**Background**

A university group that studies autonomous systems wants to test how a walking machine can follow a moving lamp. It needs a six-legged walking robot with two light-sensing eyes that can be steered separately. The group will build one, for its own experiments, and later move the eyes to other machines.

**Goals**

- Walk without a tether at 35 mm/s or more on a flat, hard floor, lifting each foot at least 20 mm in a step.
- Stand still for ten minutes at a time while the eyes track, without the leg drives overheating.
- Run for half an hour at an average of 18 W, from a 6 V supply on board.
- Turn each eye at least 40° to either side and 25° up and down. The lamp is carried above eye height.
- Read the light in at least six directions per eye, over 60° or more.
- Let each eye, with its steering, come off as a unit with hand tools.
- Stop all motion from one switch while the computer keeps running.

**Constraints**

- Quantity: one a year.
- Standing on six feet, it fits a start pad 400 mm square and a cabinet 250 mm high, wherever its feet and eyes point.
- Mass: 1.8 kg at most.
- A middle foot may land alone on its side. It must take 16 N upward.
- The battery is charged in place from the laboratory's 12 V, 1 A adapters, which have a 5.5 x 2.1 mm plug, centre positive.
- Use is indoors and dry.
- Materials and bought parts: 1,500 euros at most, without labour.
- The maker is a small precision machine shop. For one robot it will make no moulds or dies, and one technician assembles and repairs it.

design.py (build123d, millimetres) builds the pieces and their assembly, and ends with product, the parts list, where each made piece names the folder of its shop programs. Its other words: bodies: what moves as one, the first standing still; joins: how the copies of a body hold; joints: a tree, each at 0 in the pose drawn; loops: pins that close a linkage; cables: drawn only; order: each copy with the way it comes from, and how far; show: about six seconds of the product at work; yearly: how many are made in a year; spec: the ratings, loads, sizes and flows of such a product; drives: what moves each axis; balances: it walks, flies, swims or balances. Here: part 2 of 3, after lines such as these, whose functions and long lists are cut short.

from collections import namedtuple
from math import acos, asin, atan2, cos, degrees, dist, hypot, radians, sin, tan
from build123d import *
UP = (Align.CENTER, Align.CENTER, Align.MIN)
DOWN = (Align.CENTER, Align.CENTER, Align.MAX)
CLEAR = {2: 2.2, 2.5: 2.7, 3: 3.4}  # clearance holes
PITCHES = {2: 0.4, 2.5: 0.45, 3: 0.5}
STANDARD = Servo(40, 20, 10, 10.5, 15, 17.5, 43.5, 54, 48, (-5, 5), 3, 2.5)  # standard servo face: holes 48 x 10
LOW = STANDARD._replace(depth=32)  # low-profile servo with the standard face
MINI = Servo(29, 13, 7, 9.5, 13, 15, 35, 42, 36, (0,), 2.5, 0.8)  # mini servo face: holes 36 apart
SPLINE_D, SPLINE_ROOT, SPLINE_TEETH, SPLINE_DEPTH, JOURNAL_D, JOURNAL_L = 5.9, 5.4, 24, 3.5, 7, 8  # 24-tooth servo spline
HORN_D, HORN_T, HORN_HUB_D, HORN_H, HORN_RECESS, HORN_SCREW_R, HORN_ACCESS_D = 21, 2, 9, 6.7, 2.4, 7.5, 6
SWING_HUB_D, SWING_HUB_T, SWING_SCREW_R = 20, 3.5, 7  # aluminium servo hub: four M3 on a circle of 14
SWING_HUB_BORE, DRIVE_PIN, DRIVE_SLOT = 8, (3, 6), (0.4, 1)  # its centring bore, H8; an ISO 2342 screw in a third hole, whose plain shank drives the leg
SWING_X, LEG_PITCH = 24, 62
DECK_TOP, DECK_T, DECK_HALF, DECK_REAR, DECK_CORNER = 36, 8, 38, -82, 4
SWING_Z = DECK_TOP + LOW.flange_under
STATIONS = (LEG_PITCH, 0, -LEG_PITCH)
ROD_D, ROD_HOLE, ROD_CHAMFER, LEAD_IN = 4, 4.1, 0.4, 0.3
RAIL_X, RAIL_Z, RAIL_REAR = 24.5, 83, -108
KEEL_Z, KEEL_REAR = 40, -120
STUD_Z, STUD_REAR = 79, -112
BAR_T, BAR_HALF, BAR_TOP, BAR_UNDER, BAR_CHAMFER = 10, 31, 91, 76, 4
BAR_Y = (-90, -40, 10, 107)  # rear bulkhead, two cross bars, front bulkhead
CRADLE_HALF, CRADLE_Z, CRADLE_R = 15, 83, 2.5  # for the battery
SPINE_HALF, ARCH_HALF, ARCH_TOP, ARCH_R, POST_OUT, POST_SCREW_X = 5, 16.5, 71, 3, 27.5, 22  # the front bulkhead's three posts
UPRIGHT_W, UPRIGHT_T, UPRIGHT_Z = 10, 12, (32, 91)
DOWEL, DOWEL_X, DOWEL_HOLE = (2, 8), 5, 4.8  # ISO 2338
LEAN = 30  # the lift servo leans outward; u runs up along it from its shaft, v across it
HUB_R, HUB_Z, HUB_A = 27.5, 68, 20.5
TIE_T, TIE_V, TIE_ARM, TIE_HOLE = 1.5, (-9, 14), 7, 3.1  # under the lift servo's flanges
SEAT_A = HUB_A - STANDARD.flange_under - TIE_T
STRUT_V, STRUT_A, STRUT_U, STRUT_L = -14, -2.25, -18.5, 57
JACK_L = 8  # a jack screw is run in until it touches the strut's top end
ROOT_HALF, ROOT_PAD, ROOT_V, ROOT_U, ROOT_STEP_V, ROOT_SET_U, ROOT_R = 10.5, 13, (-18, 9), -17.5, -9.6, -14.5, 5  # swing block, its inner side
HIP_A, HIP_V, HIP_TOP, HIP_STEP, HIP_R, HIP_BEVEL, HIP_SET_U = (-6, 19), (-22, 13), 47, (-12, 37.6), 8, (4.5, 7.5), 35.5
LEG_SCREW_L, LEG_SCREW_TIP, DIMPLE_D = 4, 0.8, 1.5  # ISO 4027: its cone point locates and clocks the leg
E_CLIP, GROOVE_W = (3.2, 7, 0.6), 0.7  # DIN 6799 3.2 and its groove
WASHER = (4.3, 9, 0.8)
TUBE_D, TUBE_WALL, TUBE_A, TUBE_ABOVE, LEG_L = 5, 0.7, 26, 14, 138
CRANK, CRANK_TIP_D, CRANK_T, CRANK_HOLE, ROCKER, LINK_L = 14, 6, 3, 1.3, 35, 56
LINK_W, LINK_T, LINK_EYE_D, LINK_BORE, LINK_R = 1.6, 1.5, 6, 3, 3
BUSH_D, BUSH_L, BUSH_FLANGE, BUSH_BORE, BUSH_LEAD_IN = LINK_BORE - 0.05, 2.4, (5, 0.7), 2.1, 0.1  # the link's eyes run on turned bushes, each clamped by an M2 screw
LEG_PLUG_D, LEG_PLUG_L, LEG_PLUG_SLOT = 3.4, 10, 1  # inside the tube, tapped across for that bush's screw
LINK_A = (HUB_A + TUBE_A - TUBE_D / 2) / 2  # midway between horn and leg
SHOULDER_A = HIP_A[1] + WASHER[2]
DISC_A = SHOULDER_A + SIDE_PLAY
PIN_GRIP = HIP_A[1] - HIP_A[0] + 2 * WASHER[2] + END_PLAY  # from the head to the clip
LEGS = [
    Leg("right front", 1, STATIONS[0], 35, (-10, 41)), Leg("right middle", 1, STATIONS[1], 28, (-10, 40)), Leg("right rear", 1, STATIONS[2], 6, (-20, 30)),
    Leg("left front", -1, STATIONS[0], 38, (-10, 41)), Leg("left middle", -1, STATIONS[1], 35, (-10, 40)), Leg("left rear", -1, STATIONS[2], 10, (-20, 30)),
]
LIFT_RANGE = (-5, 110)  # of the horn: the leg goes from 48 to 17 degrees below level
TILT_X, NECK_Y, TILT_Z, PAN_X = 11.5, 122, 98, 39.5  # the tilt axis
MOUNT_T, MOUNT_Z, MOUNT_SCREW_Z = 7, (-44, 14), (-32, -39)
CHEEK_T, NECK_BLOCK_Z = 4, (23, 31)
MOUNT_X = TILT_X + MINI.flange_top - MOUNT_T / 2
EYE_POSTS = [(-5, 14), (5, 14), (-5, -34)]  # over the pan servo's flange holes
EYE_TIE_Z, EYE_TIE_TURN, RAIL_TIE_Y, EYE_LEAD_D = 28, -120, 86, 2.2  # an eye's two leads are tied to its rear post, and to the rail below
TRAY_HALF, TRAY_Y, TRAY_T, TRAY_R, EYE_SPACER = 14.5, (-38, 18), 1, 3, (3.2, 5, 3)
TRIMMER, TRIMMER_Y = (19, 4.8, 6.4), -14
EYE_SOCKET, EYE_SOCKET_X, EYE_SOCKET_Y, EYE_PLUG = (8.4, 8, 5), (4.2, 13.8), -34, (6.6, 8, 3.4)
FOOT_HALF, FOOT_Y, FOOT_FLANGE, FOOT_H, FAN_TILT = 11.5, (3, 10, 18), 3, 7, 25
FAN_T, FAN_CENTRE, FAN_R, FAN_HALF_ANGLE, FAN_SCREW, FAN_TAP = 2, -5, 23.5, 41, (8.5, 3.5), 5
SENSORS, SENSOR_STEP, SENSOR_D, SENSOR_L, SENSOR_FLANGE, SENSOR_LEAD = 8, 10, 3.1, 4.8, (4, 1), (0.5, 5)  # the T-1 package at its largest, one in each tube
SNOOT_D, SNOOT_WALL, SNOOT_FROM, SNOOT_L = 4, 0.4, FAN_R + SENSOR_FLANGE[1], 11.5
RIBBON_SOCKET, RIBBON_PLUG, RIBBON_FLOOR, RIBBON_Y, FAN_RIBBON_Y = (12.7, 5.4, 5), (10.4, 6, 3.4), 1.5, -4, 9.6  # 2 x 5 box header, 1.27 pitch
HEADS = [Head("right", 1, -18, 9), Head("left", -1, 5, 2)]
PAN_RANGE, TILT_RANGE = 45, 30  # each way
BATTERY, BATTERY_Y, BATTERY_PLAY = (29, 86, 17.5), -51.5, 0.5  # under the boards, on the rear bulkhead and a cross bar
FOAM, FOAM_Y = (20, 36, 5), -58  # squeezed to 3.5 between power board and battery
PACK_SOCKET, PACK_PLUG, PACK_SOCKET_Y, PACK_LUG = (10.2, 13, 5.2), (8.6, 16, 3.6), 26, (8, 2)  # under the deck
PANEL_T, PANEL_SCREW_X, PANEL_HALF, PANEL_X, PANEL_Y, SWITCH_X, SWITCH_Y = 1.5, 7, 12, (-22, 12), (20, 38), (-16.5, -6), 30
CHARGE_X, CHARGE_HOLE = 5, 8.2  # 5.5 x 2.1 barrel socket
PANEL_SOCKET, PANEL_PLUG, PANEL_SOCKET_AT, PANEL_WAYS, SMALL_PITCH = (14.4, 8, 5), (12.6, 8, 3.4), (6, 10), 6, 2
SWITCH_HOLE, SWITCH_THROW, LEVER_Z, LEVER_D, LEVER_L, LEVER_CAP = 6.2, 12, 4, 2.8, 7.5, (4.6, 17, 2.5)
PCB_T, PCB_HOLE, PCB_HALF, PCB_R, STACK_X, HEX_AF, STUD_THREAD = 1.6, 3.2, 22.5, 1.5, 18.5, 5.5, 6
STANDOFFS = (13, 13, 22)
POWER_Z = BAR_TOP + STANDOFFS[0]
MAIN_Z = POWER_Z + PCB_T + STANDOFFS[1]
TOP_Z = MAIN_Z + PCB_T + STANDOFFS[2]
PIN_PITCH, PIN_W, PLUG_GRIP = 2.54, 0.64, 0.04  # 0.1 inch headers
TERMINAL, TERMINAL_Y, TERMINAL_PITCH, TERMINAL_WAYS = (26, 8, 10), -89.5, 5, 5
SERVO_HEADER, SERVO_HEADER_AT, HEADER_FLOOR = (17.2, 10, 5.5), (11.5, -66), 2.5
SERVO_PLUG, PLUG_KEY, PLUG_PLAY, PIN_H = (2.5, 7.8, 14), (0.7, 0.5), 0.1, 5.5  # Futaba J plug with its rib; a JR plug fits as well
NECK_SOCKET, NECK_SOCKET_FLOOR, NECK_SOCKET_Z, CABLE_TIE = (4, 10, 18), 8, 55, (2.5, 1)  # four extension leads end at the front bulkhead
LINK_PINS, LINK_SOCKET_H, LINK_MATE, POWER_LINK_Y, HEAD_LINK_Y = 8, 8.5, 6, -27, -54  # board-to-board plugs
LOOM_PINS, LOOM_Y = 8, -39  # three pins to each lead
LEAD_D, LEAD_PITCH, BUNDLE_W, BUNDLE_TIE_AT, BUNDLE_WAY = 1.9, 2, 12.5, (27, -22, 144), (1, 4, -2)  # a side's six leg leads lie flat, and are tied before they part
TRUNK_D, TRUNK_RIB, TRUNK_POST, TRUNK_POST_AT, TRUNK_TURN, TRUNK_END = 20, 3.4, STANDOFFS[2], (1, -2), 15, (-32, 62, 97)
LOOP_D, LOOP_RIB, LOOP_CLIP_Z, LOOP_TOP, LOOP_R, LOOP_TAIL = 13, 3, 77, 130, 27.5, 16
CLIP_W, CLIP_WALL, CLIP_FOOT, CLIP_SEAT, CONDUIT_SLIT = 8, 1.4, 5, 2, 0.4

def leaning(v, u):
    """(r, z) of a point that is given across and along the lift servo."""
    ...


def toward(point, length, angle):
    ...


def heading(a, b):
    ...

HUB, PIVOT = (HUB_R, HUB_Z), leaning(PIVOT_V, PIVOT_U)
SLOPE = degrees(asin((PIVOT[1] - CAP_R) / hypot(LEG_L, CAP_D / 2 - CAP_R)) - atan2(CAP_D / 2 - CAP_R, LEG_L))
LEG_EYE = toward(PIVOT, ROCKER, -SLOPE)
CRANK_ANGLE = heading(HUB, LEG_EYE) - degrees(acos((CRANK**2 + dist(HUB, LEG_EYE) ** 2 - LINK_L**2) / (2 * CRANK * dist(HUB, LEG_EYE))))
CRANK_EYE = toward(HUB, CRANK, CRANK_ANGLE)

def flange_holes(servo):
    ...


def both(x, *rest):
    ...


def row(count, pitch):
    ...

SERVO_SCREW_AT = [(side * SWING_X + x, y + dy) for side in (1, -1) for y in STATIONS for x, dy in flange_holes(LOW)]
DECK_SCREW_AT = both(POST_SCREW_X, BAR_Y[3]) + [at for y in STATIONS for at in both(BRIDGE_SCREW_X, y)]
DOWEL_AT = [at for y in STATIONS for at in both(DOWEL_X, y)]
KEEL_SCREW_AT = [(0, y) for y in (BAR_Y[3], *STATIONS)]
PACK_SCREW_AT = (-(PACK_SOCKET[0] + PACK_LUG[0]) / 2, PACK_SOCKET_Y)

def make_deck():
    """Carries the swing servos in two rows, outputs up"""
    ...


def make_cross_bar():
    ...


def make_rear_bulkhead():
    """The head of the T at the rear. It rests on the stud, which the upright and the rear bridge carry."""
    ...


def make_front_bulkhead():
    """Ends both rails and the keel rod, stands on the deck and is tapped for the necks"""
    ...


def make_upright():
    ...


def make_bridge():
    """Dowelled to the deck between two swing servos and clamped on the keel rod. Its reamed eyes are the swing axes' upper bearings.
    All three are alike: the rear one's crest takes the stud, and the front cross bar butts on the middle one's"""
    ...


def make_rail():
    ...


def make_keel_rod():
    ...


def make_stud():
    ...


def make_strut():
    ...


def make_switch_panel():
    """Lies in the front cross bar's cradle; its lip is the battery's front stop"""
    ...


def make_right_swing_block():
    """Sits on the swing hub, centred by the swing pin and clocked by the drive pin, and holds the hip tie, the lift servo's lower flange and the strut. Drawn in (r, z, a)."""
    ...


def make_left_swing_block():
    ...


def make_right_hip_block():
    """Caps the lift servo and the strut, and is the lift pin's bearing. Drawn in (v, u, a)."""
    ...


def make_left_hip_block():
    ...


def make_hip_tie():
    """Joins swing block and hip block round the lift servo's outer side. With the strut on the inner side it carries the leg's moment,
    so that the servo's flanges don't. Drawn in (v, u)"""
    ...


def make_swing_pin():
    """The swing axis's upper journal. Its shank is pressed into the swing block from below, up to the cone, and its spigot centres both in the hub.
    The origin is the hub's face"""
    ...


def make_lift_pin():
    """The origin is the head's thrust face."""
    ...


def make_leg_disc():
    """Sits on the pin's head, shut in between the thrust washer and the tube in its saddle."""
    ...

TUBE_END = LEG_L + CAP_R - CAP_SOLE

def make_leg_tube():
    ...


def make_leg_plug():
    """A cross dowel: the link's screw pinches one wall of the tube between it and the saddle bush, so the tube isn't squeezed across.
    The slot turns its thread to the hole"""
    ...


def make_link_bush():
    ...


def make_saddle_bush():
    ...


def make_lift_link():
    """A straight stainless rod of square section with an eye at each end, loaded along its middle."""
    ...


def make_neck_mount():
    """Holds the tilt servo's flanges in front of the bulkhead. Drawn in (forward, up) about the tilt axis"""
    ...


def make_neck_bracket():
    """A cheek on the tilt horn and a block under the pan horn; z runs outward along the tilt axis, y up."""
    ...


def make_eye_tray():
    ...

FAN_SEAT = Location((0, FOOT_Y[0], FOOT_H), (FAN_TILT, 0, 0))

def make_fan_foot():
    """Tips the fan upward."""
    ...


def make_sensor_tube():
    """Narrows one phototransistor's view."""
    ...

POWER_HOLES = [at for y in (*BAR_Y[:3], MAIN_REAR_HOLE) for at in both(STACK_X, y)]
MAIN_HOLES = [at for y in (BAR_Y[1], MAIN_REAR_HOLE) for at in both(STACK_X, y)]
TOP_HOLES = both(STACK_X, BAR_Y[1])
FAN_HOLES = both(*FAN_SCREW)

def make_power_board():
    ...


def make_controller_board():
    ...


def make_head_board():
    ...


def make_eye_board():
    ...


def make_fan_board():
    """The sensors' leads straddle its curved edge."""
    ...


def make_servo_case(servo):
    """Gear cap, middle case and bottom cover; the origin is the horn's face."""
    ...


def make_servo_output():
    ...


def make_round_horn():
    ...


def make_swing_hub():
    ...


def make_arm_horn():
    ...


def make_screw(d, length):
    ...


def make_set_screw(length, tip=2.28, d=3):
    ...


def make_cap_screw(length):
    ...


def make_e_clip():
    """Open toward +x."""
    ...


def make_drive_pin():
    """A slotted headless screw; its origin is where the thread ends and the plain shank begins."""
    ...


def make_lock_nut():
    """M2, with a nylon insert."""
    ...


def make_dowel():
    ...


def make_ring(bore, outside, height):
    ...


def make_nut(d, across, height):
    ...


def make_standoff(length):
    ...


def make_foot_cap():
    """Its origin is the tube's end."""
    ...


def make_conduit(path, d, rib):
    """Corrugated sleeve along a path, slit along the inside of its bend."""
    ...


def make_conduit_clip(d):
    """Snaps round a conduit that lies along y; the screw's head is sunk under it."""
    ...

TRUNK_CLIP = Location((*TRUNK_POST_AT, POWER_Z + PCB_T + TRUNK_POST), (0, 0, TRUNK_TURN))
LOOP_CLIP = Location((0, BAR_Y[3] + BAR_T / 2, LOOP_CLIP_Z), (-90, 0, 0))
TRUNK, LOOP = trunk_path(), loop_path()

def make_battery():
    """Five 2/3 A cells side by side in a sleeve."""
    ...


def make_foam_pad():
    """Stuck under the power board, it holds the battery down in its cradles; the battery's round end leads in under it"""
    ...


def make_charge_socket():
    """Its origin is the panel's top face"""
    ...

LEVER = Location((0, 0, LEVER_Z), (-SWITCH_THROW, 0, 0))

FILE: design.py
def make_switch():
    """Its origin is the panel's top face."""
    with BuildPart() as part:
        with Locations((0, 0, -PANEL_T)):
            Box(8, 13, 10, align=DOWN)
            Cylinder(3, PANEL_T + 5, align=UP)
        with Locations([(0, y, -PANEL_T - 10) for y in row(2, 4.7)]):
            Box(2, 0.8, 4, align=DOWN)
        with Locations(LEVER):
            Cylinder(LEVER_D / 2, LEVER_L, align=UP)
    return part.part


def make_lever_cap():
    with BuildPart() as part:
        with Locations((0, 0, 2.5)):
            Cylinder(LEVER_CAP[0] / 2, LEVER_CAP[1], align=UP)
        fillet(part.edges().sort_by(Axis.Z)[-1], 1.8)
        Cylinder(LEVER_CAP[2] / 2, LEVER_L, align=UP, mode=Mode.SUBTRACT)
    return part.part


def make_terminal_block():
    """Wire mouths toward -y, clamp screws on top."""
    width, depth, height = TERMINAL
    with BuildPart() as part:
        Box(*TERMINAL, align=UP)
        chamfer(part.edges().filter_by(Axis.X).group_by(Axis.Z)[-1], 1.2)
        for x in row(TERMINAL_WAYS, TERMINAL_PITCH):
            with Locations((x, 0, height)):
                Cylinder(1.7, 1.2, align=DOWN, mode=Mode.SUBTRACT)
                Box(0.6, 2.8, 1.9, align=DOWN, mode=Mode.SUBTRACT)
            with Locations((x, -depth / 2, 3.5)):
                Box(3, depth, 3.5, mode=Mode.SUBTRACT)
    return part.part


def servo_plug_section(play=0):
    """The rib on one edge keys it."""
    with BuildSketch() as face:
        Rectangle(SERVO_PLUG[0] + 2 * play, SERVO_PLUG[1] + 2 * play)
        Rectangle(PLUG_KEY[0] + 2 * play, SERVO_PLUG[1] / 2 + PLUG_KEY[1] + play, align=(Align.CENTER, Align.MIN))
    return face.sketch


def servo_socket(outside, floor, plugs):
    """Rows of three pins in one open shroud, which has a keyway for each plug."""
    pocket = servo_plug_section(PLUG_PLAY)
    with BuildPart() as part:
        Box(*outside, align=UP)
        for x in row(plugs, PIN_PITCH):
            extrude(Pos(x, 0, floor) * pocket, amount=outside[2], mode=Mode.SUBTRACT)
        with Locations((0, 0, floor)):
            with GridLocations(PIN_PITCH, PIN_PITCH, plugs, 3):
                Box(PIN_W, PIN_W, PIN_H, align=UP)
    return part.part


def make_servo_header():
    return servo_socket(SERVO_HEADER, HEADER_FLOOR, 6)


def make_neck_socket():
    return servo_socket(NECK_SOCKET, NECK_SOCKET_FLOOR, 1)


def make_servo_plug():
    """Its three contacts grip the pins."""
    section = servo_plug_section()
    with BuildPart() as part:
        extrude(section, amount=SERVO_PLUG[2])
        with GridLocations(1, PIN_PITCH, 1, 3):
            Box(PIN_W - PLUG_GRIP, PIN_W - PLUG_GRIP, PIN_H + 1, align=UP, mode=Mode.SUBTRACT)
    return part.part


def cable_tie(half, length, corner=0, shape=()):
    """Drawn tight round what reaches from the origin to y = length, where its head sits and it is half wide each way. Shape gives the corners before that."""
    width, thickness = CABLE_TIE
    side = [*(shape or [(half, 0)]), (half, length)]
    with BuildPart() as part:
        with BuildSketch(mode=Mode.PRIVATE) as inside:
            Polygon(*side, *[(-x, y) for x, y in side[::-1]], align=None)
            if corner:
                fillet(inside.vertices(), corner)
        with BuildSketch():
            offset(inside.sketch, amount=thickness)
            add(inside.sketch, mode=Mode.SUBTRACT)
        extrude(amount=width / 2, both=True)
        with Locations((0, length)):
            Box(width + 2, width + 1, width + 2, align=(Align.CENTER, Align.MIN, Align.CENTER))
    return part.part


def make_cable_tie():
    """Round the front bulkhead's middle post and the four neck sockets"""
    return cable_tie(SPINE_HALF, BAR_T + 4 * NECK_SOCKET[0])


def make_eye_tie():
    """Round an eye's rear post and its two leads, so that no pull reaches their plugs"""
    side = HEX_AF * tan(radians(30))
    return cable_tie(EYE_LEAD_D, HEX_AF + EYE_LEAD_D, shape=[(side / 2, 0), (side, HEX_AF / 2)])


def make_rail_tie():
    """Round a rail and the same two leads, where their slack loop begins"""
    return cable_tie(ROD_D / 2, ROD_D + EYE_LEAD_D, EYE_LEAD_D / 2)


def make_bundle_tie():
    """Round the six leg leads of one side."""
    return cable_tie(BUNDLE_W / 2, LEAD_D, LEAD_D / 3)


def make_link_socket():
    """Soldered to the lower board"""
    with BuildPart() as part:
        Box(LINK_PINS * PIN_PITCH, 2 * PIN_PITCH, LINK_SOCKET_H, align=UP)
        with Locations((0, 0, LINK_SOCKET_H)):
            with GridLocations(PIN_PITCH, PIN_PITCH, LINK_PINS, 2):
                Box(PIN_W, PIN_W, LINK_MATE + 0.5, align=DOWN, mode=Mode.SUBTRACT)
    return part.part


def make_board_link(gap):
    """Soldered to the upper board: two rows of pins in two insulators, plugged into the socket. The origin is the lower board's face"""
    with BuildPart() as part:
        with Locations((0, 0, LINK_SOCKET_H), (0, 0, gap - HEADER_FLOOR)):
            Box(LINK_PINS * PIN_PITCH, 2 * PIN_PITCH, HEADER_FLOOR, align=UP)
        with Locations((0, 0, gap)):
            with GridLocations(PIN_PITCH, PIN_PITCH, LINK_PINS, 2):
                Box(PIN_W, PIN_W, gap - LINK_SOCKET_H + LINK_MATE, align=DOWN)
    return part.part


def make_socket(outside, plug, floor=3):
    """A shrouded side-entry socket, open toward -y, with a key rib."""
    with BuildPart() as part:
        Box(*outside, align=UP)
        with Locations((0, -floor, outside[2] / 2)):
            Box(plug[0], outside[1], plug[2], mode=Mode.SUBTRACT)
        with Locations((0, 0, (outside[2] + plug[2]) / 2)):
            Box(1.5, outside[1], 0.6, align=DOWN)
    return part.part


def make_plug(outside, plug, floor=3):
    with BuildPart() as part:
        with Locations((0, outside[1] / 2 - floor - plug[1] / 2, outside[2] / 2)):
            Box(plug[0] + PLUG_GRIP, *plug[1:])
        with Locations((0, 0, (outside[2] + plug[2]) / 2)):
            Box(1.5, 3 * outside[1], 0.6, align=DOWN, mode=Mode.SUBTRACT)
    return part.part


def make_pack_socket():
    """The battery plugs into it; a lug takes its screw"""
    shroud, (lug, thickness) = make_socket(PACK_SOCKET, PACK_PLUG), PACK_LUG
    with BuildPart() as part:
        add(shroud)
        with BuildSketch():
            with Locations((-PACK_SCREW_AT[0], 0)):
                Rectangle(lug, lug)
                Circle(CLEAR[3] / 2, mode=Mode.SUBTRACT)
        extrude(amount=thickness)
    return part.part


LOOM_PLUG = (LOOM_PINS * PIN_PITCH + 2, SERVO_PLUG[2], 8)
LOOM_SOCKET = (LOOM_PLUG[0] + 2.4, 12, LOOM_PLUG[2] + 2.4)


def make_trimmer():
    with BuildPart() as part:
        Box(*TRIMMER, align=UP)
        with Locations(Plane.YZ.offset(TRIMMER[0] / 2)):
            with Locations((0, TRIMMER[2] - 2)):
                Cylinder(1.2, 1.5, align=UP)
    return part.part


def make_phototransistor():
    """Looks along +z; one lead lies on each face of the fan board."""
    lead_w, lead_l = SENSOR_LEAD
    with BuildPart() as part:
        Cylinder(SENSOR_D / 2, SENSOR_L, align=UP)
        fillet(part.edges().sort_by(Axis.Z)[-1], 1.2)
        Cylinder(SENSOR_FLANGE[0] / 2, SENSOR_FLANGE[1], align=UP)
        with Locations([(0, y, 0.4) for y in row(2, FAN_T + lead_w)]):
            Box(lead_w, lead_w, lead_l + 0.4, align=DOWN)
    return part.part


# ---------------------------------------------------------------- places
FLIP = Rot(0, 180, 0)


def facing(origin, z_dir, x_dir=None):
    return Plane(origin, x_dir=x_dir, z_dir=z_dir).location


def across(y):
    """A bar's place: its z points to the rear."""
    return Location((0, y, 0), (90, 0, 0))


def swing_at(leg):
    return Location((leg.side * SWING_X, leg.y, SWING_Z), (0, 0, leg.side * leg.swing))


def leg_plane(leg):
    return swing_at(leg) * Pos(0, 0, -SWING_Z) * across(0)


def in_leg(leg, point, a, angle=0):
    """A place in the leg's plane at (r, z) and a, its x turned by angle from outward toward up."""
    return leg_plane(leg) * Location((leg.side * point[0], point[1], a), (0, 0, angle if leg.side > 0 else 180 - angle))


def lift_servo_at(leg, a=HUB_A):
    return leg_plane(leg) * Location((leg.side * HUB_R, HUB_Z, a), (0, 0, -leg.side * LEAN))


def crank_at(leg):
    return in_leg(leg, HUB, HUB_A, CRANK_ANGLE)


def tube_at(leg, a=TUBE_A):
    return in_leg(leg, PIVOT, a, -SLOPE)


def strut_at(leg):
    return lift_servo_at(leg, STRUT_A) * Location((leg.side * STRUT_V, STRUT_U, 0), (-90, 0, 0))


def hip_set_at(leg):
    return lift_servo_at(leg, STRUT_A) * Location((leg.side * HIP_V[0], HIP_SET_U, 0), (0, -leg.side * 90, 0))


def jack_at(leg):
    return strut_at(leg) * Pos(0, 0, STRUT_L + JACK_L)


def tie_at(leg):
    """One plate serves both sides: on the left it lies turned over."""
    return lift_servo_at(leg, SEAT_A) if leg.side > 0 else lift_servo_at(leg, SEAT_A + TIE_T) * FLIP


def bushes_at(leg):
    """One on the horn's rear face and one on the leg's front."""
    return in_leg(leg, CRANK_EYE, HUB_A), in_leg(leg, LEG_EYE, TUBE_A - TUBE_D / 2, -SLOPE) * FLIP


def leg_plug_at(leg):
    """Drawn against the tube's front wall, its slot toward the tube's upper end."""
    return tube_at(leg, TUBE_A - TUBE_D / 2 + TUBE_WALL + LEG_PLUG_D / 2) * Location((ROCKER + LEG_PLUG_L / 2, 0, 0), (0, -90, 0))


def tilt_at(head):
    """The tilt servo hangs from its shaft, which points inward."""
    return facing((head.side * TILT_X, NECK_Y, TILT_Z), (-head.side, 0, 0), (0, head.side, 0))


def tilted(head):
    return Location((0, NECK_Y, TILT_Z), (head.tilt, 0, 0))


def neck_at(head):
    return tilted(head) * facing((head.side * TILT_X, 0, 0), (head.side, 0, 0), (0, head.side, 0))


def tilt_horn_at(head):
    return neck_at(head) * FLIP


def mount_at(head):
    return facing((head.side * MOUNT_X, NECK_Y, TILT_Z), (1, 0, 0), (0, 1, 0))


def pan_horn_at(head):
    return tilted(head) * Location((head.side * PAN_X, 0, NECK_BLOCK_Z[1]), (0, 0, 90)) * FLIP


def eye_at(head, z=0):
    return tilted(head) * Location((head.side * PAN_X, 0, NECK_BLOCK_Z[1] + z), (0, 0, head.pan))


def pan_servo_at(head):
    """It stands on its head, so that its case turns with the eye."""
    return eye_at(head) * Rot(180, 0, 0)


EYE_BOARD_Z = STANDARD.depth + TRAY_T + EYE_SPACER[2]
EYE_TOP = EYE_BOARD_Z + PCB_T


def fan_at(head):
    return eye_at(head, EYE_TOP) * FAN_SEAT


def ribbon_socket_at(head):
    """It stands open upward."""
    return eye_at(head, EYE_TOP) * Location((0, RIBBON_Y - RIBBON_SOCKET[2] / 2, RIBBON_SOCKET[1] / 2), (-90, 0, 0))


def eye_tie_at(head):
    """The leads lie on the post's inner rear flat, where they and the tie's head stay clear of the neck conduit."""
    return eye_at(head) * Location((*EYE_POSTS[2], EYE_TIE_Z), (0, 0, EYE_TIE_TURN)) * Pos(0, -HEX_AF / 2, 0)


def rail_tie_at(head):
    """The leads lie inside the rail."""
    return facing((head.side * (RAIL_X + ROD_D / 2), RAIL_TIE_Y, RAIL_Z), (0, 1, 0), (0, 0, -head.side))


def bundle_tie_at(side):
    """Its head hangs under the leads."""
    at, way = ((side * x, y, z) for x, y, z in (BUNDLE_TIE_AT, BUNDLE_WAY))
    return facing(at, way, (2, 0, -side)) * Pos(0, -LEAD_D / 2, 0)


def ray_at(head, angle, r):
    return fan_at(head) * Location((0, FAN_CENTRE, FAN_T / 2), (0, 0, angle)) * Location((0, r, 0), (-90, 0, 0))


RAYS = [(head, angle) for head in HEADS for angle in row(SENSORS, SENSOR_STEP)]
SWITCHES = [Location((x, SWITCH_Y, CRADLE_Z + PANEL_T), (0, 0, 180 * k)) for k, x in enumerate(SWITCH_X)]
UPRIGHT_Y = BAR_Y[0] - (BAR_T + UPRIGHT_T) / 2
LOOM_AT = Location((0, LOOM_Y, TOP_Z), (180, 0, 0))
LEG_PLUGS = [Location((leg.side * (SERVO_HEADER_AT[0] + x), SERVO_HEADER_AT[1], MAIN_Z + PCB_T + HEADER_FLOOR)) for leg in LEGS[::3] for x in row(6, PIN_PITCH)]
NECK_SOCKETS = [facing((0, BAR_Y[3] + BAR_T / 2 + (k + 0.5) * NECK_SOCKET[0], NECK_SOCKET_Z), (0, 0, -1), (0, 1, 0)) for k in range(4)]
NECK_PLUGS = [at * Pos(0, 0, NECK_SOCKET_FLOOR) for at in NECK_SOCKETS]
PACK_AT = Location((0, PACK_SOCKET_Y, DECK_TOP - DECK_T)) * FLIP
PANEL_PLUG_AT = Location((*PANEL_SOCKET_AT, POWER_Z + PCB_T), (0, 0, 180))
CHARGE_AT = Location((CHARGE_X, SWITCH_Y, CRADLE_Z + PANEL_T))

if __name__ == "__main__":
    case, low_case, mini_case, output = make_servo_case(STANDARD), make_servo_case(LOW), make_servo_case(MINI), make_servo_output()
    round_horn, arm_horn, hub = make_round_horn(), make_arm_horn(), make_swing_hub()
    m3 = {length: make_screw(3, length) for length in (6, 8, 10, 12, 16, 25)}
    m2 = {length: make_screw(2, length) for length in (6, 8)}
    m25, leg_screw, dowel = make_screw(2.5, 8), make_set_screw(LEG_SCREW_L, LEG_SCREW_TIP), make_dowel()
    grub = {length: make_set_screw(length) for length in (6, JACK_L, 10)}
    rail, cross_bar, bridge, strut, swing_pin, hub_screw = make_rail(), make_cross_bar(), make_bridge(), make_strut(), make_swing_pin(), make_cap_screw(16)
    right_root, left_root, right_hip, left_hip = make_right_swing_block(), make_left_swing_block(), make_right_hip_block(), make_left_hip_block()
    pin, disc, tube, tie, cap, link = make_lift_pin(), make_leg_disc(), make_leg_tube(), make_hip_tie(), make_foot_cap(), make_lift_link()
    drive_pin, saddle, leg_plug, eye_tie, rail_tie, bundle_tie = make_drive_pin(), make_saddle_bush(), make_leg_plug(), make_eye_tie(), make_rail_tie(), make_bundle_tie()
    washer, e_clip, bush, lock_nut, spacer = make_ring(*WASHER), make_e_clip(), make_link_bush(), make_lock_nut(), make_ring(*EYE_SPACER)
    mount, bracket, tray, eye_board, fan_foot, fan_board = make_neck_mount(), make_neck_bracket(), make_eye_tray(), make_eye_board(), make_fan_foot(), make_fan_board()
    post, sensor, snoot, trimmer = make_nut(3, HEX_AF, STANDARD.depth - STANDARD.flange_under), make_phototransistor(), make_sensor_tube(), make_trimmer()
    eye_socket, eye_plug, neck_socket = make_socket(EYE_SOCKET, EYE_PLUG), make_plug(EYE_SOCKET, EYE_PLUG), make_neck_socket()
    ribbon_socket, ribbon_plug = make_socket(RIBBON_SOCKET, RIBBON_PLUG, RIBBON_FLOOR), make_plug(RIBBON_SOCKET, RIBBON_PLUG, RIBBON_FLOOR)
    switch, lever_cap, switch_nut, nut = make_switch(), make_lever_cap(), make_nut(6, 8, 1.6), make_nut(3, HEX_AF, 2.4)
    standoff, header, plug, link_socket = [make_standoff(length) for length in STANDOFFS], make_servo_header(), make_servo_plug(), make_link_socket()
    assembly = Compound(children=[
        Location((0, 0, DECK_TOP - DECK_T)) * make_deck(),  # Deck-1
        across(BAR_Y[0]) * make_rear_bulkhead(),  # Rear bulkhead-1
        across(BAR_Y[3]) * make_front_bulkhead(),  # Front bulkhead-1
        *[across(y) * cross_bar for y in BAR_Y[1:3]],  # Cross bar
        across(UPRIGHT_Y) * make_upright(),  # Upright-1
        *[across(y) * bridge for y in STATIONS],  # Bridge
        *[Location((*at, DECK_TOP - DOWEL[1] / 2)) * dowel for at in DOWEL_AT],  # Dowel
        *[Location(at, (-90, 0, 0)) * rail for at in both(RAIL_X, RAIL_REAR, RAIL_Z)],  # Rail
        Location((0, KEEL_REAR, KEEL_Z), (-90, 0, 0)) * make_keel_rod(),  # Keel rod-1
        Location((0, STUD_REAR, STUD_Z), (-90, 0, 0)) * make_stud(),  # Stud-1
        *[Location((*at, DECK_TOP - DECK_T)) * FLIP * m3[16] for at in DECK_SCREW_AT],  # Deck screw
        *[Location(at) * grub[6] for y in BAR_Y for at in both(RAIL_X, y, BAR_TOP)],  # Rail set screw
        Location((0, UPRIGHT_Y, UPRIGHT_Z[0])) * FLIP * grub[6],  # Keel set screw-1
        *[Location((*at, DECK_TOP - DECK_T)) * FLIP * grub[10] for at in KEEL_SCREW_AT],  # Deck set screw
        Location((0, BAR_Y[0], ARCH_TOP)) * FLIP * grub[6],  # Stud set screw-1
        Location((0, UPRIGHT_Y, UPRIGHT_Z[1])) * grub[10],  # Upright set screw-1
        *[Location((leg.side * SWING_X, leg.y, SWING_Z)) * low_case for leg in LEGS],  # Swing servo
        *[Location((*at, SWING_Z - LOW.flange_top)) * m3[10] for at in SERVO_SCREW_AT],  # Swing servo screw
        *[swing_at(leg) * output for leg in LEGS],  # Swing output
        *[swing_at(leg) * hub for leg in LEGS],  # Swing hub
        *[swing_at(leg) * Pos(0, 0, -HORN_RECESS) * m3[6] for leg in LEGS],  # Swing shaft screw
        *[swing_at(leg) * Pos(0, y, ROOT_PAD) * hub_screw for leg in LEGS for y in row(2, 2 * SWING_SCREW_R)],  # Hub screw
        *[swing_at(leg) * Pos(leg.side * SWING_SCREW_R, 0) * drive_pin for leg in LEGS],  # Drive pin
        *[swing_at(leg) * swing_pin for leg in LEGS],  # Swing pin
        *[leg_plane(leg) * right_root for leg in LEGS[:3]],  # Right swing block
        *[leg_plane(leg) * left_root for leg in LEGS[3:]],  # Left swing block
        *[strut_at(leg) * strut for leg in LEGS],  # Strut
        *[in_leg(leg, leaning(STRUT_V, ROOT_SET_U), STRUT_A + ROD_D / 2 + 10) * grub[10] for leg in LEGS],  # Strut set screw
        *[lift_servo_at(leg, 0) * right_hip for leg in LEGS[:3]],  # Right hip block
        *[lift_servo_at(leg, 0) * left_hip for leg in LEGS[3:]],  # Left hip block
        *[hip_set_at(leg) * grub[6] for leg in LEGS],  # Hip set screw
        *[jack_at(leg) * grub[JACK_L] for leg in LEGS],  # Jack screw
        *[tie_at(leg) * tie for leg in LEGS],  # Hip tie
        *[lift_servo_at(leg) * case for leg in LEGS],  # Lift servo
        *[lift_servo_at(leg) * Pos(*at, -STANDARD.flange_top) * m3[10] for leg in LEGS for at in flange_holes(STANDARD)],  # Lift servo screw
        *[crank_at(leg) * output for leg in LEGS],  # Lift output
        *[crank_at(leg) * arm_horn for leg in LEGS],  # Lift horn
        *[crank_at(leg) * Pos(0, 0, -HORN_RECESS) * m3[6] for leg in LEGS],  # Lift shaft screw
        *[in_leg(leg, CRANK_EYE, LINK_A - LINK_T / 2, heading(CRANK_EYE, LEG_EYE)) * link for leg in LEGS],  # Lift link
        *[bushes_at(leg)[0] * bush for leg in LEGS],  # Link bush
        *[bushes_at(leg)[0] * Pos(0, 0, BUSH_L) * m2[8] for leg in LEGS],  # Horn link screw
        *[bushes_at(leg)[0] * Pos(0, 0, -CRANK_T) * FLIP * lock_nut for leg in LEGS],  # Link nut
        *[bushes_at(leg)[1] * saddle for leg in LEGS],  # Saddle bush
        *[bushes_at(leg)[1] * Pos(0, 0, BUSH_L) * m2[6] for leg in LEGS],  # Leg link screw
        *[leg_plug_at(leg) * leg_plug for leg in LEGS],  # Leg plug
        *[tube_at(leg, SHOULDER_A) * pin for leg in LEGS],  # Lift pin
        *[tube_at(leg, a) * washer for leg in LEGS for a in (SHOULDER_A - PIN_GRIP, HIP_A[1])],  # Thrust washer
        *[tube_at(leg, SHOULDER_A - PIN_GRIP - GROOVE_W) * e_clip for leg in LEGS],  # Pin clip
        *[tube_at(leg, DISC_A) * disc for leg in LEGS],  # Leg disc
        *[tube_at(leg) * tube for leg in LEGS],  # Leg tube
        *[tube_at(leg, TUBE_A + (TUBE_D - DIMPLE_D + LEG_SCREW_TIP) / 2 + LEG_SCREW_L) * leg_screw for leg in LEGS],  # Leg screw
        *[tube_at(leg) * Location((TUBE_END, 0, 0), (0, 90, 0)) * cap for leg in LEGS],  # Foot cap
        *[mount_at(head) * mount for head in HEADS],  # Neck mount
        *[mount_at(head) * Location((MINI.width / 2, z, 0), (0, 90, 0)) * m3[25] for head in HEADS for z in MOUNT_SCREW_Z],  # Neck mount screw
        *[tilt_at(head) * mini_case for head in HEADS],  # Tilt servo
        *[tilt_at(head) * Pos(*at, -MINI.flange_under) * FLIP * m25 for head in HEADS for at in flange_holes(MINI)],  # Tilt servo screw
        *[tilt_horn_at(head) * output for head in HEADS],  # Tilt output
        *[tilt_horn_at(head) * round_horn for head in HEADS],  # Tilt horn
        *[tilt_horn_at(head) * Pos(0, 0, -HORN_RECESS) * m3[6] for head in HEADS],  # Tilt shaft screw
        *[neck_at(head) * Pos(*at) * m2[6] for head in HEADS for at in both(HORN_SCREW_R, 0, HORN_T)],  # Tilt horn screw
        *[neck_at(head) * bracket for head in HEADS],  # Neck bracket
        *[pan_horn_at(head) * round_horn for head in HEADS],  # Pan horn
        *[pan_horn_at(head) * Pos(*at) * FLIP * m2[8] for head in HEADS for at in both(HORN_SCREW_R, 0, -HORN_T)],  # Pan horn screw
        *[pan_horn_at(head) * output for head in HEADS],  # Pan output
        *[pan_horn_at(head) * Pos(0, 0, -HORN_RECESS) * m3[6] for head in HEADS],  # Pan shaft screw
        *[pan_servo_at(head) * case for head in HEADS],  # Pan servo
        *[eye_at(head, STANDARD.flange_under) * Pos(*at) * post for head in HEADS for at in EYE_POSTS],  # Eye post
        *[eye_at(head, STANDARD.flange_top) * Pos(*at) * FLIP * m3[8] for head in HEADS for at in EYE_POSTS],  # Eye post screw
        *[eye_tie_at(head) * eye_tie for head in HEADS],  # Eye tie
        *[rail_tie_at(head) * rail_tie for head in HEADS],  # Rail tie
        *[eye_at(head, STANDARD.depth) * tray for head in HEADS],  # Eye tray
        *[eye_at(head, STANDARD.depth + TRAY_T) * Pos(*at) * spacer for head in HEADS for at in EYE_POSTS],  # Eye spacer
        *[eye_at(head, EYE_BOARD_Z) * eye_board for head in HEADS],  # Eye board
        *[eye_at(head, EYE_TOP) * Pos(*EYE_POSTS[2]) * m3[12] for head in HEADS],  # Eye board screw
        *[eye_at(head, EYE_TOP) * Pos(0, TRIMMER_Y) * trimmer for head in HEADS],  # Trimmer
        *[eye_at(head, EYE_TOP) * Pos(x, EYE_SOCKET_Y) * eye_socket for head in HEADS for x in EYE_SOCKET_X],  # Eye socket
        *[eye_at(head, EYE_TOP) * Pos(x, EYE_SOCKET_Y) * eye_plug for head in HEADS for x in EYE_SOCKET_X],  # Eye plug

        *[ribbon_socket_at(head) * ribbon_socket for head in HEADS],  # Ribbon socket
        *[ribbon_socket_at(head) * ribbon_plug for head in HEADS],  # Ribbon plug
        *[eye_at(head, EYE_TOP) * fan_foot for head in HEADS],  # Fan foot
        *[eye_at(head, EYE_TOP + FOOT_FLANGE) * Pos(*at) * m3[16] for head in HEADS for at in EYE_POSTS[:2]],  # Fan foot screw
        *[fan_at(head) * fan_board for head in HEADS],  # Fan board
        *[fan_at(head) * Pos(*at, FAN_T) * m2[6] for head in HEADS for at in FAN_HOLES],  # Fan screw
        *[ray_at(*ray, FAN_R) * sensor for ray in RAYS],  # Phototransistor
        *[ray_at(*ray, SNOOT_FROM) * snoot for ray in RAYS],  # Sensor tube
        Location((0, BATTERY_Y, CRADLE_Z)) * make_battery(),  # Battery-1
        Location((0, FOAM_Y, POWER_Z)) * make_foam_pad(),  # Foam pad-1
        PACK_AT * make_pack_socket(),  # Pack socket-1
        PACK_AT * make_plug(PACK_SOCKET, PACK_PLUG),  # Pack plug-1
        Location((*PACK_SCREW_AT, DECK_TOP - DECK_T - PACK_LUG[1])) * FLIP * m3[8],  # Pack socket screw-1
        Location((0, 0, CRADLE_Z)) * make_switch_panel(),  # Switch panel-1
        *[Location(at) * m3[8] for at in both(PANEL_SCREW_X, BAR_Y[2], CRADLE_Z + PANEL_T)],  # Panel screw
        *[at * switch for at in SWITCHES],  # Switch
        *[at * Rot(0, 0, 90) * switch_nut for at in SWITCHES],  # Switch nut
        *[at * LEVER * lever_cap for at in SWITCHES],  # Lever cap
        CHARGE_AT * make_charge_socket(),  # Charge socket-1
        CHARGE_AT * Location((0, 0, -PANEL_T), (180, 0, 90)) * make_nut(8, 10, 2),  # Charge socket nut-1
        PANEL_PLUG_AT * make_socket(PANEL_SOCKET, PANEL_PLUG),  # Panel socket-1
        PANEL_PLUG_AT * make_plug(PANEL_SOCKET, PANEL_PLUG),  # Panel plug-1
        *[Location((*at, BAR_TOP)) * standoff[0] for at in POWER_HOLES[:6]],  # Power standoff
        Location((0, 0, POWER_Z)) * make_power_board(),  # Power board-1
        Location((0, TERMINAL_Y, POWER_Z + PCB_T)) * make_terminal_block(),  # Terminal block-1
        *[Location((0, y, z + PCB_T)) * link_socket for y, z in ((POWER_LINK_Y, POWER_Z), (HEAD_LINK_Y, MAIN_Z))],  # Link socket
        Location((0, POWER_LINK_Y, POWER_Z + PCB_T)) * make_board_link(STANDOFFS[1]),  # Power link-1
        *[Location((*at, POWER_Z + PCB_T)) * m3[6] for at in POWER_HOLES[:2] + POWER_HOLES[4:6]],  # Power board screw
        *[Location((*at, POWER_Z + PCB_T)) * standoff[1] for at in MAIN_HOLES],  # Controller standoff
        *[Location((*at, POWER_Z), (0, 180, 30)) * nut for at in MAIN_HOLES[2:]],  # Standoff nut
        Location((0, 0, MAIN_Z)) * make_controller_board(),  # Controller board-1
        *[Location((*at, MAIN_Z + PCB_T)) * m3[6] for at in MAIN_HOLES[2:]],  # Controller screw
        *[Location(at) * header for at in both(*SERVO_HEADER_AT, MAIN_Z + PCB_T)],  # Servo header
        *[at * plug for at in LEG_PLUGS + NECK_PLUGS],  # Servo plug
        *[at * neck_socket for at in NECK_SOCKETS],  # Neck socket
        Location((0, BAR_Y[3] - BAR_T / 2, NECK_SOCKET_Z - NECK_SOCKET_FLOOR / 2)) * make_cable_tie(),  # Cable tie-1
        *[bundle_tie_at(side) * bundle_tie for side in (1, -1)],  # Bundle tie
        Location((0, HEAD_LINK_Y, MAIN_Z + PCB_T)) * make_board_link(STANDOFFS[2]),  # Head link-1
        *[Location((*at, MAIN_Z + PCB_T)) * standoff[2] for at in TOP_HOLES],  # Head board standoff
        Location((0, 0, TOP_Z + PCB_T)) * FLIP * make_head_board(),  # Head board-1
        *[Location((*at, TOP_Z + PCB_T)) * m3[6] for at in TOP_HOLES],  # Head board screw
        LOOM_AT * make_socket(LOOM_SOCKET, LOOM_PLUG),  # Loom socket-1
        LOOM_AT * make_plug(LOOM_SOCKET, LOOM_PLUG),  # Loom plug-1
        Location((*TRUNK_POST_AT, POWER_Z + PCB_T)) * standoff[2],  # Clip standoff-1
        Location((*TRUNK_POST_AT, POWER_Z)) * FLIP * nut,  # Standoff nut-3
        TRUNK_CLIP * make_conduit_clip(TRUNK_D),  # Trunk clip-1
        LOOP_CLIP * make_conduit_clip(LOOP_D),  # Neck clip-1
        *[at * Pos(0, 0, CLIP_SEAT) * m3[8] for at in (TRUNK_CLIP, LOOP_CLIP)],  # Clip screw
        Location((0, 0, 0)) * make_conduit(TRUNK, TRUNK_D, TRUNK_RIB),  # Trunk conduit-1
        Location((0, 0, 0)) * make_conduit(LOOP, LOOP_D, LOOP_RIB),  # Neck conduit-1
    ])


# ---------------------------------------------------------------- the product
def spot(place, x=0, y=0, z=0):
    return [round(c, 3) for c in (place * Pos(x, y, z)).position]


def way(place, x=0, y=0, z=1):
    return [round(c, 5) for c in (place * Pos(x, y, z)).position - place.position]


def copies(piece, count, unit=0):
    """The copies of a piece that belong to one leg or head, count to each."""
    return [f"{piece}-{unit * count + k + 1}" for k in range(count)]


def one(unit, *pieces):
    return [f"{piece}-{unit + 1}" for piece in pieces]


def handed(unit, piece):
    return f"{'Right' if unit < 3 else 'Left'} {piece}-{unit % 3 + 1}"


def made(name, material, finish):
    return {name: {"folder": name.lower().replace(" ", "_"), "material": material, "finish": finish}}


def thread(male, d, start, end, pitch=None, at=(0, 0)):
    x, y = (round(c, 3) for c in at)
    return {"male": male, "d": d, "pitch": pitch or PITCHES[d], "from": [x, y, start], "to": [x, y, end]}


def bought(names, what, finish=None, material=None, grams=None, **more):
    facts = {"bought": what, "finish": finish, "material": material, "grams": grams, **more}
    return {name: {k: v for k, v in facts.items() if v is not None} for name in names.split(", ")}


def standoff_piece(name, length):
    return bought(name, f"aluminium hex standoff M3 x {length}, male and female", BLACK, ALLOY, round(0.07 * length, 1), threads=[thread(True, 3, 0, -STUD_THREAD), thread(False, 3, length, length - STUD_THREAD - 1)])


ACETAL, CREAM, STEEL, BLUE = "acetal (POM)", "#f2e2a0 plastic", "stainless steel 303", "#3c50c8 plastic"
ALLOY, BLACK = "aluminium 6061-T6", "black anodised aluminium"
STANDARD_SERVO, MINI_SERVO = "standard hobby servo 4.8 to 6 V, 0.54 N m, 0.9 A, ball bearing", "mini hobby servo 4.8 to 6 V, 0.3 N m, 0.6 A"
LOW_SERVO = "low-profile hobby servo 4.8 to 6 V, 0.8 N m, 1.3 A, metal gears, two ball bearings"
OUTPUT_THREAD = [thread(False, 3, -SPLINE_DEPTH, -SPLINE_DEPTH - 6.5)]
pieces = {
    **{k: v for name in ("Deck", "Bridge", "Fan foot") for k, v in made(name, ACETAL, "black plastic").items()},
    **{k: v for name in ("Rear bulkhead", "Front bulkhead", "Cross bar", "Upright", "Right swing block", "Left swing block",
                         "Right hip block", "Left hip block", "Leg disc", "Neck mount", "Neck bracket") for k, v in made(name, ACETAL, CREAM).items()},
    **{k: v for name in ("Swing pin", "Lift pin", "Leg plug") for k, v in made(name, STEEL, "stainless steel").items()},
    **{k: v for name in ("Link bush", "Saddle bush") for k, v in made(name, "phosphor bronze", "bronze").items()},
    **{k: v for name in ("Rail", "Stud", "Keel rod") for k, v in made(name, "aluminium 7075-T6", "aluminium").items()},
    **made("Strut", ALLOY, "aluminium"),
    **made("Leg tube", "brass C260", "brass"),
    **made("Lift link", "stainless steel 304", "stainless steel"),
    **made("Eye tray", "aluminium 5052-H32", "aluminium"),
    **{k: v for name in ("Switch panel", "Hip tie") for k, v in made(name, "aluminium 5052-H32", BLACK).items()},
    **made("Sensor tube", "ABS", "black plastic"),
    **{k: v for name in ("Power board", "Controller board", "Eye board") for k, v in made(name, "FR4", "#24402a plastic").items()},
    **{k: v for name in ("Head board", "Fan board") for k, v in made(name, "FR4", "#58a868 plastic").items()},
    **bought("Swing servo", LOW_SERVO, "black plastic", "ABS", 38),
    **bought("Swing output", LOW_SERVO, "brass", "brass C360", 2, threads=OUTPUT_THREAD),
    **bought("Lift servo, Pan servo", STANDARD_SERVO, "black plastic", "ABS", 42),
    **bought("Lift output, Pan output", STANDARD_SERVO, "brass", "brass C360", 2, threads=OUTPUT_THREAD),
    **bought("Tilt servo", MINI_SERVO, "black plastic", "ABS", 17),
    **bought("Tilt output", MINI_SERVO, "brass", "brass C360", 2, threads=OUTPUT_THREAD),
    **bought("Swing hub", "aluminium servo hub 20 mm, 24 teeth, four M3, centring bore 8", "aluminium", ALLOY, 3,
             threads=[thread(False, 3, 0, -SWING_HUB_T, at=toward((0, 0), SWING_SCREW_R, 90 * k)) for k in range(4)]),
    **bought("Drive pin", f"slotted headless screw with shank ISO 2342 M{DRIVE_PIN[0]} x {DRIVE_PIN[1]}", "stainless steel", "stainless steel 304", 0.3, threads=[thread(True, 3, 0, -SWING_HUB_T)]),
    **bought("Tilt horn, Pan horn", "round servo horn 21 mm, 24 teeth", "white plastic", "PA6", 1),
    **bought("Lift horn", "heavy single-arm servo horn 14 mm, 24 teeth", "white plastic", "PA6-GF30", 0.8),
    **bought("Swing shaft screw, Lift shaft screw, Tilt shaft screw, Pan shaft screw, Power board screw, Controller screw, Head board screw", "ISO7045 M3x6"),
    **bought("Eye post screw, Panel screw, Clip screw, Pack socket screw", "ISO7045 M3x8"),
    **bought("Swing servo screw, Lift servo screw", "ISO7045 M3x10"),
    **bought("Eye board screw", "ISO7045 M3x12"),
    **bought("Deck screw, Fan foot screw", "ISO7045 M3x16"),
    **bought("Neck mount screw", "ISO7045 M3x25"),
    **bought("Tilt servo screw", "ISO7045 M2.5x8"),
    **bought("Leg screw", f"cone-point set screw ISO 4027 M3 x {LEG_SCREW_L}", "stainless steel", "stainless steel 304", 0.15, threads=[thread(True, 3, 0, -LEG_SCREW_L + (3 - LEG_SCREW_TIP) / 2)]),
    **bought("Tilt horn screw, Fan screw, Leg link screw", "ISO7045 M2x6"),
    **bought("Pan horn screw, Horn link screw", "ISO7045 M2x8"),
    **bought("Link nut", "ISO10511 M2"),
    **bought("Hub screw", "ISO4762 M3x16"),
    **bought("Dowel", f"ISO2338 {DOWEL[0]}x{DOWEL[1]}"),
    **bought("Rail set screw, Keel set screw, Stud set screw, Hip set screw", "ISO4026 M3x6"),
    **bought("Jack screw", f"ISO4026 M3x{JACK_L}"),
    **bought("Pin clip", "DIN6799 3.2"),
    **bought("Strut set screw, Upright set screw, Deck set screw", "ISO4026 M3x10"),
    **bought("Standoff nut", "ISO4032 M3"),
    **bought("Thrust washer", "NYLON M4"),
    **bought("Foot cap", "rubber end cap for 5 mm rod", "#1e4a2a plastic", "rubber", 1.1),
    **bought("Eye post", "aluminium hex standoff M3 x 26, tapped through", BLACK, ALLOY, 1.4, threads=[thread(False, 3, 0, STANDARD.depth - STANDARD.flange_under)]),
    **bought("Eye spacer", "nylon spacer 3.2 x 5 x 3", "black plastic", "PA6", 0.05),
    **standoff_piece("Power standoff", STANDOFFS[0]), **standoff_piece("Controller standoff", STANDOFFS[1]), **standoff_piece("Head board standoff, Clip standoff", STANDOFFS[2]),
    **bought("Battery", "NiMH battery pack 6 V 1600 mAh, five high-rate 2/3 A cells, 25 A, with 1.5 mm2 leads, a built-in 25 A fuse and a 10k NTC thermistor", "#241c28 plastic", "PVC", 118),
    **bought("Foam pad", "self-adhesive foam pad 20 x 36 x 5", "black plastic", "foam", 0.4),
    **bought("Pack socket", "polarised power socket, 2 poles of 20 A and a signal pin, with a screw lug", "black plastic", "PA6", 1.5),
    **bought("Pack plug", "polarised power plug, 2 poles of 20 A and a signal pin", "black plastic", "PA6", 1.2),
    **bought("Charge socket", "JACK 5.5x2.1"),
    **bought("Charge socket nut", "panel nut M8 x 1", "nickel", "brass C360", 0.6, threads=[thread(False, 8, 0, 2, 1)]),
    **bought("Panel socket", "side-entry socket 6 pins, 2 mm, 2 A a pin", "black plastic", "PA6", 0.6),
    **bought("Panel plug", "keyed crimp plug 6 pins, 2 mm", "black plastic", "PA6", 0.4),
    **bought("Switch", "miniature toggle switch SPST 3 A 30 V", "nickel", "brass C360", 5, threads=[thread(True, 6, -PANEL_T, 5, 0.75)]),
    **bought("Switch nut", "panel nut M6 x 0.75", "nickel", "brass C360", 0.4, threads=[thread(False, 6, 0, 1.6, 0.75)]),
    **bought("Lever cap", "rubber toggle cap", "#d82820 plastic", "rubber", 0.3),
    **bought("Terminal block", "screw terminal block 5 ways, 5 mm, 17.5 A", "#5868dc plastic", "PA6", 5),
    **bought("Servo header", "keyed servo header 6 x 3 pins, 2.54 mm, 3 A a pin", "#30348c plastic", "PA6", 1.5),
    **bought("Servo plug", "keyed servo plug 3 pins, 2.54 mm", "#30348c plastic", "PA6", 0.4),
    **bought("Neck socket", "keyed extension lead socket 3 pins, 2.54 mm, 3 A a pin", "black plastic", "PA6", 0.7),
    **bought("Cable tie", "cable tie 2.5 mm", "black plastic", "PA6", 0.3),
    **bought("Eye tie, Rail tie, Bundle tie", "cable tie 2.5 mm", "black plastic", "PA6", 0.15),
    **bought("Link socket", "female header 2 x 8, 2.54 mm, 8.5 high, 3 A a pin", "black plastic", "brass C260", 1.2),
    **bought("Power link", "board stacking header 2 x 8, 2.54 mm, body 4.5, 3 A a pin", "black plastic", "brass C260", 1.2),
    **bought("Head link", "board stacking header 2 x 8, 2.54 mm, body 13.5, 3 A a pin", "black plastic", "brass C260", 1.8),
    **bought("Loom socket", "shrouded side-entry header 3 x 8, 2.54 mm, 3 A a pin", "black plastic", "PA6", 2.5),
    **bought("Loom plug", "keyed crimp plug 3 x 8, 2.54 mm", "black plastic", "PA6", 2),
    **bought("Eye socket", "side-entry socket 3 pins, 2 mm", "white plastic", "PA6", 0.3),
    **bought("Eye plug", "keyed crimp plug 3 pins, 2 mm", "white plastic", "PA6", 0.2),
    **bought("Ribbon socket", "keyed box header 2 x 5, 1.27 mm", "black plastic", "PA6", 0.3),
    **bought("Ribbon plug", "keyed ribbon plug 2 x 5, 1.27 mm", "black plastic", "PA6", 0.3),
    **bought("Trimmer", "15-turn trimmer 3006P 47k", BLUE, "PA6", 1.2),
    **bought("Phototransistor", "phototransistor SFH309, 3 mm", "tin", "copper", 0.1),
    **bought("Trunk clip", "snap-in conduit clip 20 mm", "black plastic", "PA6", 1),
    **bought("Neck clip", "snap-in conduit clip 13 mm", "black plastic", "PA6", 0.7),
    **bought("Trunk conduit", "slit corrugated cable conduit 20 mm", "#201c22 plastic", "PP", 3.5, flexible=True),
    **bought("Neck conduit", "slit corrugated cable conduit 13 mm", "#201c22 plastic", "PP", 3, flexible=True),
}

bodies, joints, loops, drives, joins = {"frame": ["Deck-1"]}, [], [], [], []


def hinge(name, on, moves, place, axis, limits=None, **more):
    joints.append({"name": name, "type": "hinge", "on": on, "moves": moves, "at": spot(place), "axis": axis, **({"range": list(limits)} if limits else {}), **more})


def drive(name, by, stall, speed):
    """Peak is the servo's stall torque at 6 V; it holds a third of that for good."""
    drives.append({"joint": name, "by": by, "rated": round(stall / 3, 2), "peak": stall, "speed": speed, "brake": False})


for k, leg in enumerate(LEGS):
    hip, crank, coupler, shank = (f"{leg.name} {part}" for part in ("hip", "horn", "link", "leg"))
    bodies[hip] = [handed(k, "swing block"), handed(k, "hip block"), *one(k, "Swing output", "Swing hub", "Swing shaft screw", "Drive pin", "Swing pin", "Strut", "Strut set screw", "Hip set screw", "Jack screw", "Hip tie", "Lift servo"),
                   *copies("Hub screw", 2, k), *copies("Lift servo screw", 4, k)]
    bodies[crank] = one(k, "Lift output", "Lift horn", "Lift shaft screw", "Horn link screw", "Link bush", "Link nut")
    bodies[coupler] = one(k, "Lift link")
    bodies[shank] = one(k, "Leg tube", "Leg disc", "Lift pin", "Pin clip", "Leg screw", "Foot cap", "Leg link screw", "Saddle bush", "Leg plug") + copies("Thrust washer", 2, k)
    raising = way(leg_plane(leg), z=leg.side)
    # Neighbours share their room: a front leg swings right back only once the middle leg stands square.
    first = {"after": {f"{LEGS[k + 1].name} swing": -LEGS[k + 1].swing}} if leg.y == STATIONS[0] else {}
    hinge(f"{leg.name} swing", "frame", hip, swing_at(leg), [0, 0, leg.side], [end - leg.swing for end in leg.limits], **first)
    hinge(f"{leg.name} lift", hip, crank, crank_at(leg), raising, LIFT_RANGE)
    hinge(f"{leg.name} link", crank, coupler, in_leg(leg, CRANK_EYE, LINK_A), raising)
    hinge(f"{leg.name} pin", hip, shank, tube_at(leg, sum(HIP_A) / 2), raising)
    loops.append({"between": [coupler, shank], "at": spot(in_leg(leg, LEG_EYE, LINK_A)), "axis": raising})
    drive(f"{leg.name} swing", one(k, "Swing servo", "Swing output"), 0.8, 300)
    drive(f"{leg.name} lift", one(k, "Lift servo", "Lift output"), 0.54, 300)
    joins += [[*one(k, "Foot cap", "Leg tube"), "press"], [*one(k, "Swing pin"), handed(k, "swing block"), "press"], [*one(k, "Pin clip", "Lift pin"), "snap"]]

# Each eye passes over the neck conduit at any pan and tilt.
for k, head in enumerate(HEADS):
    neck, eye = f"{head.name} neck", f"{head.name} eye"
    bodies[neck] = one(k, "Neck bracket", "Tilt output", "Tilt horn", "Tilt shaft screw", "Pan horn", "Pan output", "Pan shaft screw") + copies("Tilt horn screw", 2, k) + copies("Pan horn screw", 2, k)
    bodies[eye] = one(k, "Pan servo", "Eye tray", "Eye board", "Eye board screw", "Trimmer", "Ribbon socket", "Ribbon plug", "Fan foot", "Fan board", "Eye tie") + [
        name for piece, count in (("Eye post", 3), ("Eye post screw", 3), ("Eye spacer", 3), ("Eye socket", 2), ("Eye plug", 2), ("Fan foot screw", 2), ("Fan screw", 2),
                                  ("Phototransistor", SENSORS), ("Sensor tube", SENSORS)) for name in copies(piece, count, k)]
    hinge(f"{head.name} tilt", "frame", neck, tilt_at(head), [1, 0, 0], (-TILT_RANGE - head.tilt, TILT_RANGE - head.tilt))
    hinge(f"{head.name} pan", neck, eye, eye_at(head), way(eye_at(head)), (-PAN_RANGE - head.pan, PAN_RANGE - head.pan))
    drive(f"{head.name} tilt", one(k, "Tilt servo", "Tilt output"), 0.3, 350)
    drive(f"{head.name} pan", one(k, "Pan servo", "Pan output"), 0.54, 300)
    joins += [[name, *one(k, "Eye board"), "solder"] for name in one(k, "Trimmer", "Ribbon socket") + copies("Eye socket", 2, k)]
    joins += [[name, *one(k, "Fan board"), "solder"] for name in copies("Phototransistor", SENSORS, k)]
    joins += [[*one(k, "Eye tie"), copies("Eye post", 3, k)[-1], "tie"], [*one(k, "Rail tie", "Rail"), "tie"]]

joins += [[*one(k, "Sensor tube", "Phototransistor"), "glue"] for k in range(len(RAYS))]
joins += [[*one(k, "Lever cap", "Switch"), "press"] for k in range(2)]
joins += [["Foam pad-1", "Power board-1", "glue"]]
joins += [["Cable tie-1", name, "tie"] for name in ["Front bulkhead-1", *copies("Neck socket", len(NECK_SOCKETS))]]
# Plugs are held by their contacts' springs and pull out by hand
joins += [[*one(k, "Eye plug", "Eye socket"), "press"] for k in range(4)]
joins += [[f"Servo plug-{k + 1}", f"Servo header-{k // 6 + 1}", "press"] for k in range(len(LEG_PLUGS))]
joins += [[f"Servo plug-{len(LEG_PLUGS) + k + 1}", *one(k, "Neck socket"), "press"] for k in range(len(NECK_PLUGS))]
joins += [[*one(k, f"{name} plug", f"{name} socket"), "press"] for name, count in (("Loom", 1), ("Panel", 1), ("Pack", 1), ("Ribbon", 2)) for k in range(count)]
joins += [[f"{name} conduit-1", f"{name} clip-1", "clamp"] for name in ("Trunk", "Neck")]
joins += [[part, f"{board} board-1", "solder"] for board, parts in (("Power", ["Terminal block-1", "Link socket-1", "Panel socket-1"]), ("Head", ["Loom socket-1", "Head link-1"]),
                                                                    ("Controller", ["Power link-1", "Link socket-2", *copies("Servo header", 2)])) for part in parts]

X, Y, Z = [1, 0, 0], [0, 1, 0], [0, 0, 1]


def back(direction):
    return [-c for c in direction]


def put(names, direction=None, travel=30):
    return {"put": [names] if isinstance(names, str) else names, **({"from": direction, "travel": travel} if direction else {})}


def group(name, *steps):
    return {"group": name, "steps": list(steps)}


def leg_steps(k, leg):
    """A leg is built on the bench, then set on its hub. It comes off upward, after its bridge. The lift servo comes in sideways, so that its lead passes beside the swing block."""
    rear, up = way(leg_plane(leg)), way(lift_servo_at(leg), 0, 1, 0)
    outward, along = way(lift_servo_at(leg), leg.side, 0, 0), way(tube_at(leg), 1, 0, 0)
    washers = copies("Thrust washer", 2, k)
    return [
        put(one(k, "Swing hub"), Z), put(one(k, "Swing shaft screw", "Drive pin"), Z),
        group(f"{leg.name} shank",
              put(one(k, "Lift pin")), put(one(k, "Leg disc"), rear), put(one(k, "Leg tube"), along), put(one(k, "Leg screw"), rear), put(one(k, "Foot cap"), along),
              put(washers[1], back(rear), 40), put(one(k, "Leg plug"), back(along), TUBE_ABOVE + ROCKER + LEG_PLUG_L),
              put(one(k, "Saddle bush"), back(rear)), put(one(k, "Lift link"), back(rear)), put(one(k, "Leg link screw"), back(rear))),
        group(f"{leg.name} lift drive", put(one(k, "Lift servo", "Lift output")), put(one(k, "Hip tie"), outward)),
        group(f"{leg.name} leg module",
              put(handed(k, "swing block")), put(one(k, "Swing pin"), back(Z)), put(one(k, "Strut"), up), put(handed(k, "hip block"), up),
              put(f"@{leg.name} lift drive", outward, 40), put(copies("Lift servo screw", 4, k), rear),
              put(one(k, "Jack screw"), up), put(one(k, "Strut set screw"), rear), put(one(k, "Hip set screw"), back(outward)),
              put(one(k, "Lift horn"), rear), put(one(k, "Lift shaft screw"), rear), put(one(k, "Link bush"), rear),
              put(f"@{leg.name} shank", rear, 50), put(washers[0], back(rear)), put(one(k, "Pin clip"), back(along), 10),
              put(one(k, "Horn link screw"), rear), {"put": one(k, "Link nut"), "path": [[-2.8 * c for c in rear], [-30 * c for c in outward]]}),
        put(f"@{leg.name} leg module", Z, 110), put(copies("Hub screw", 2, k), Z)]
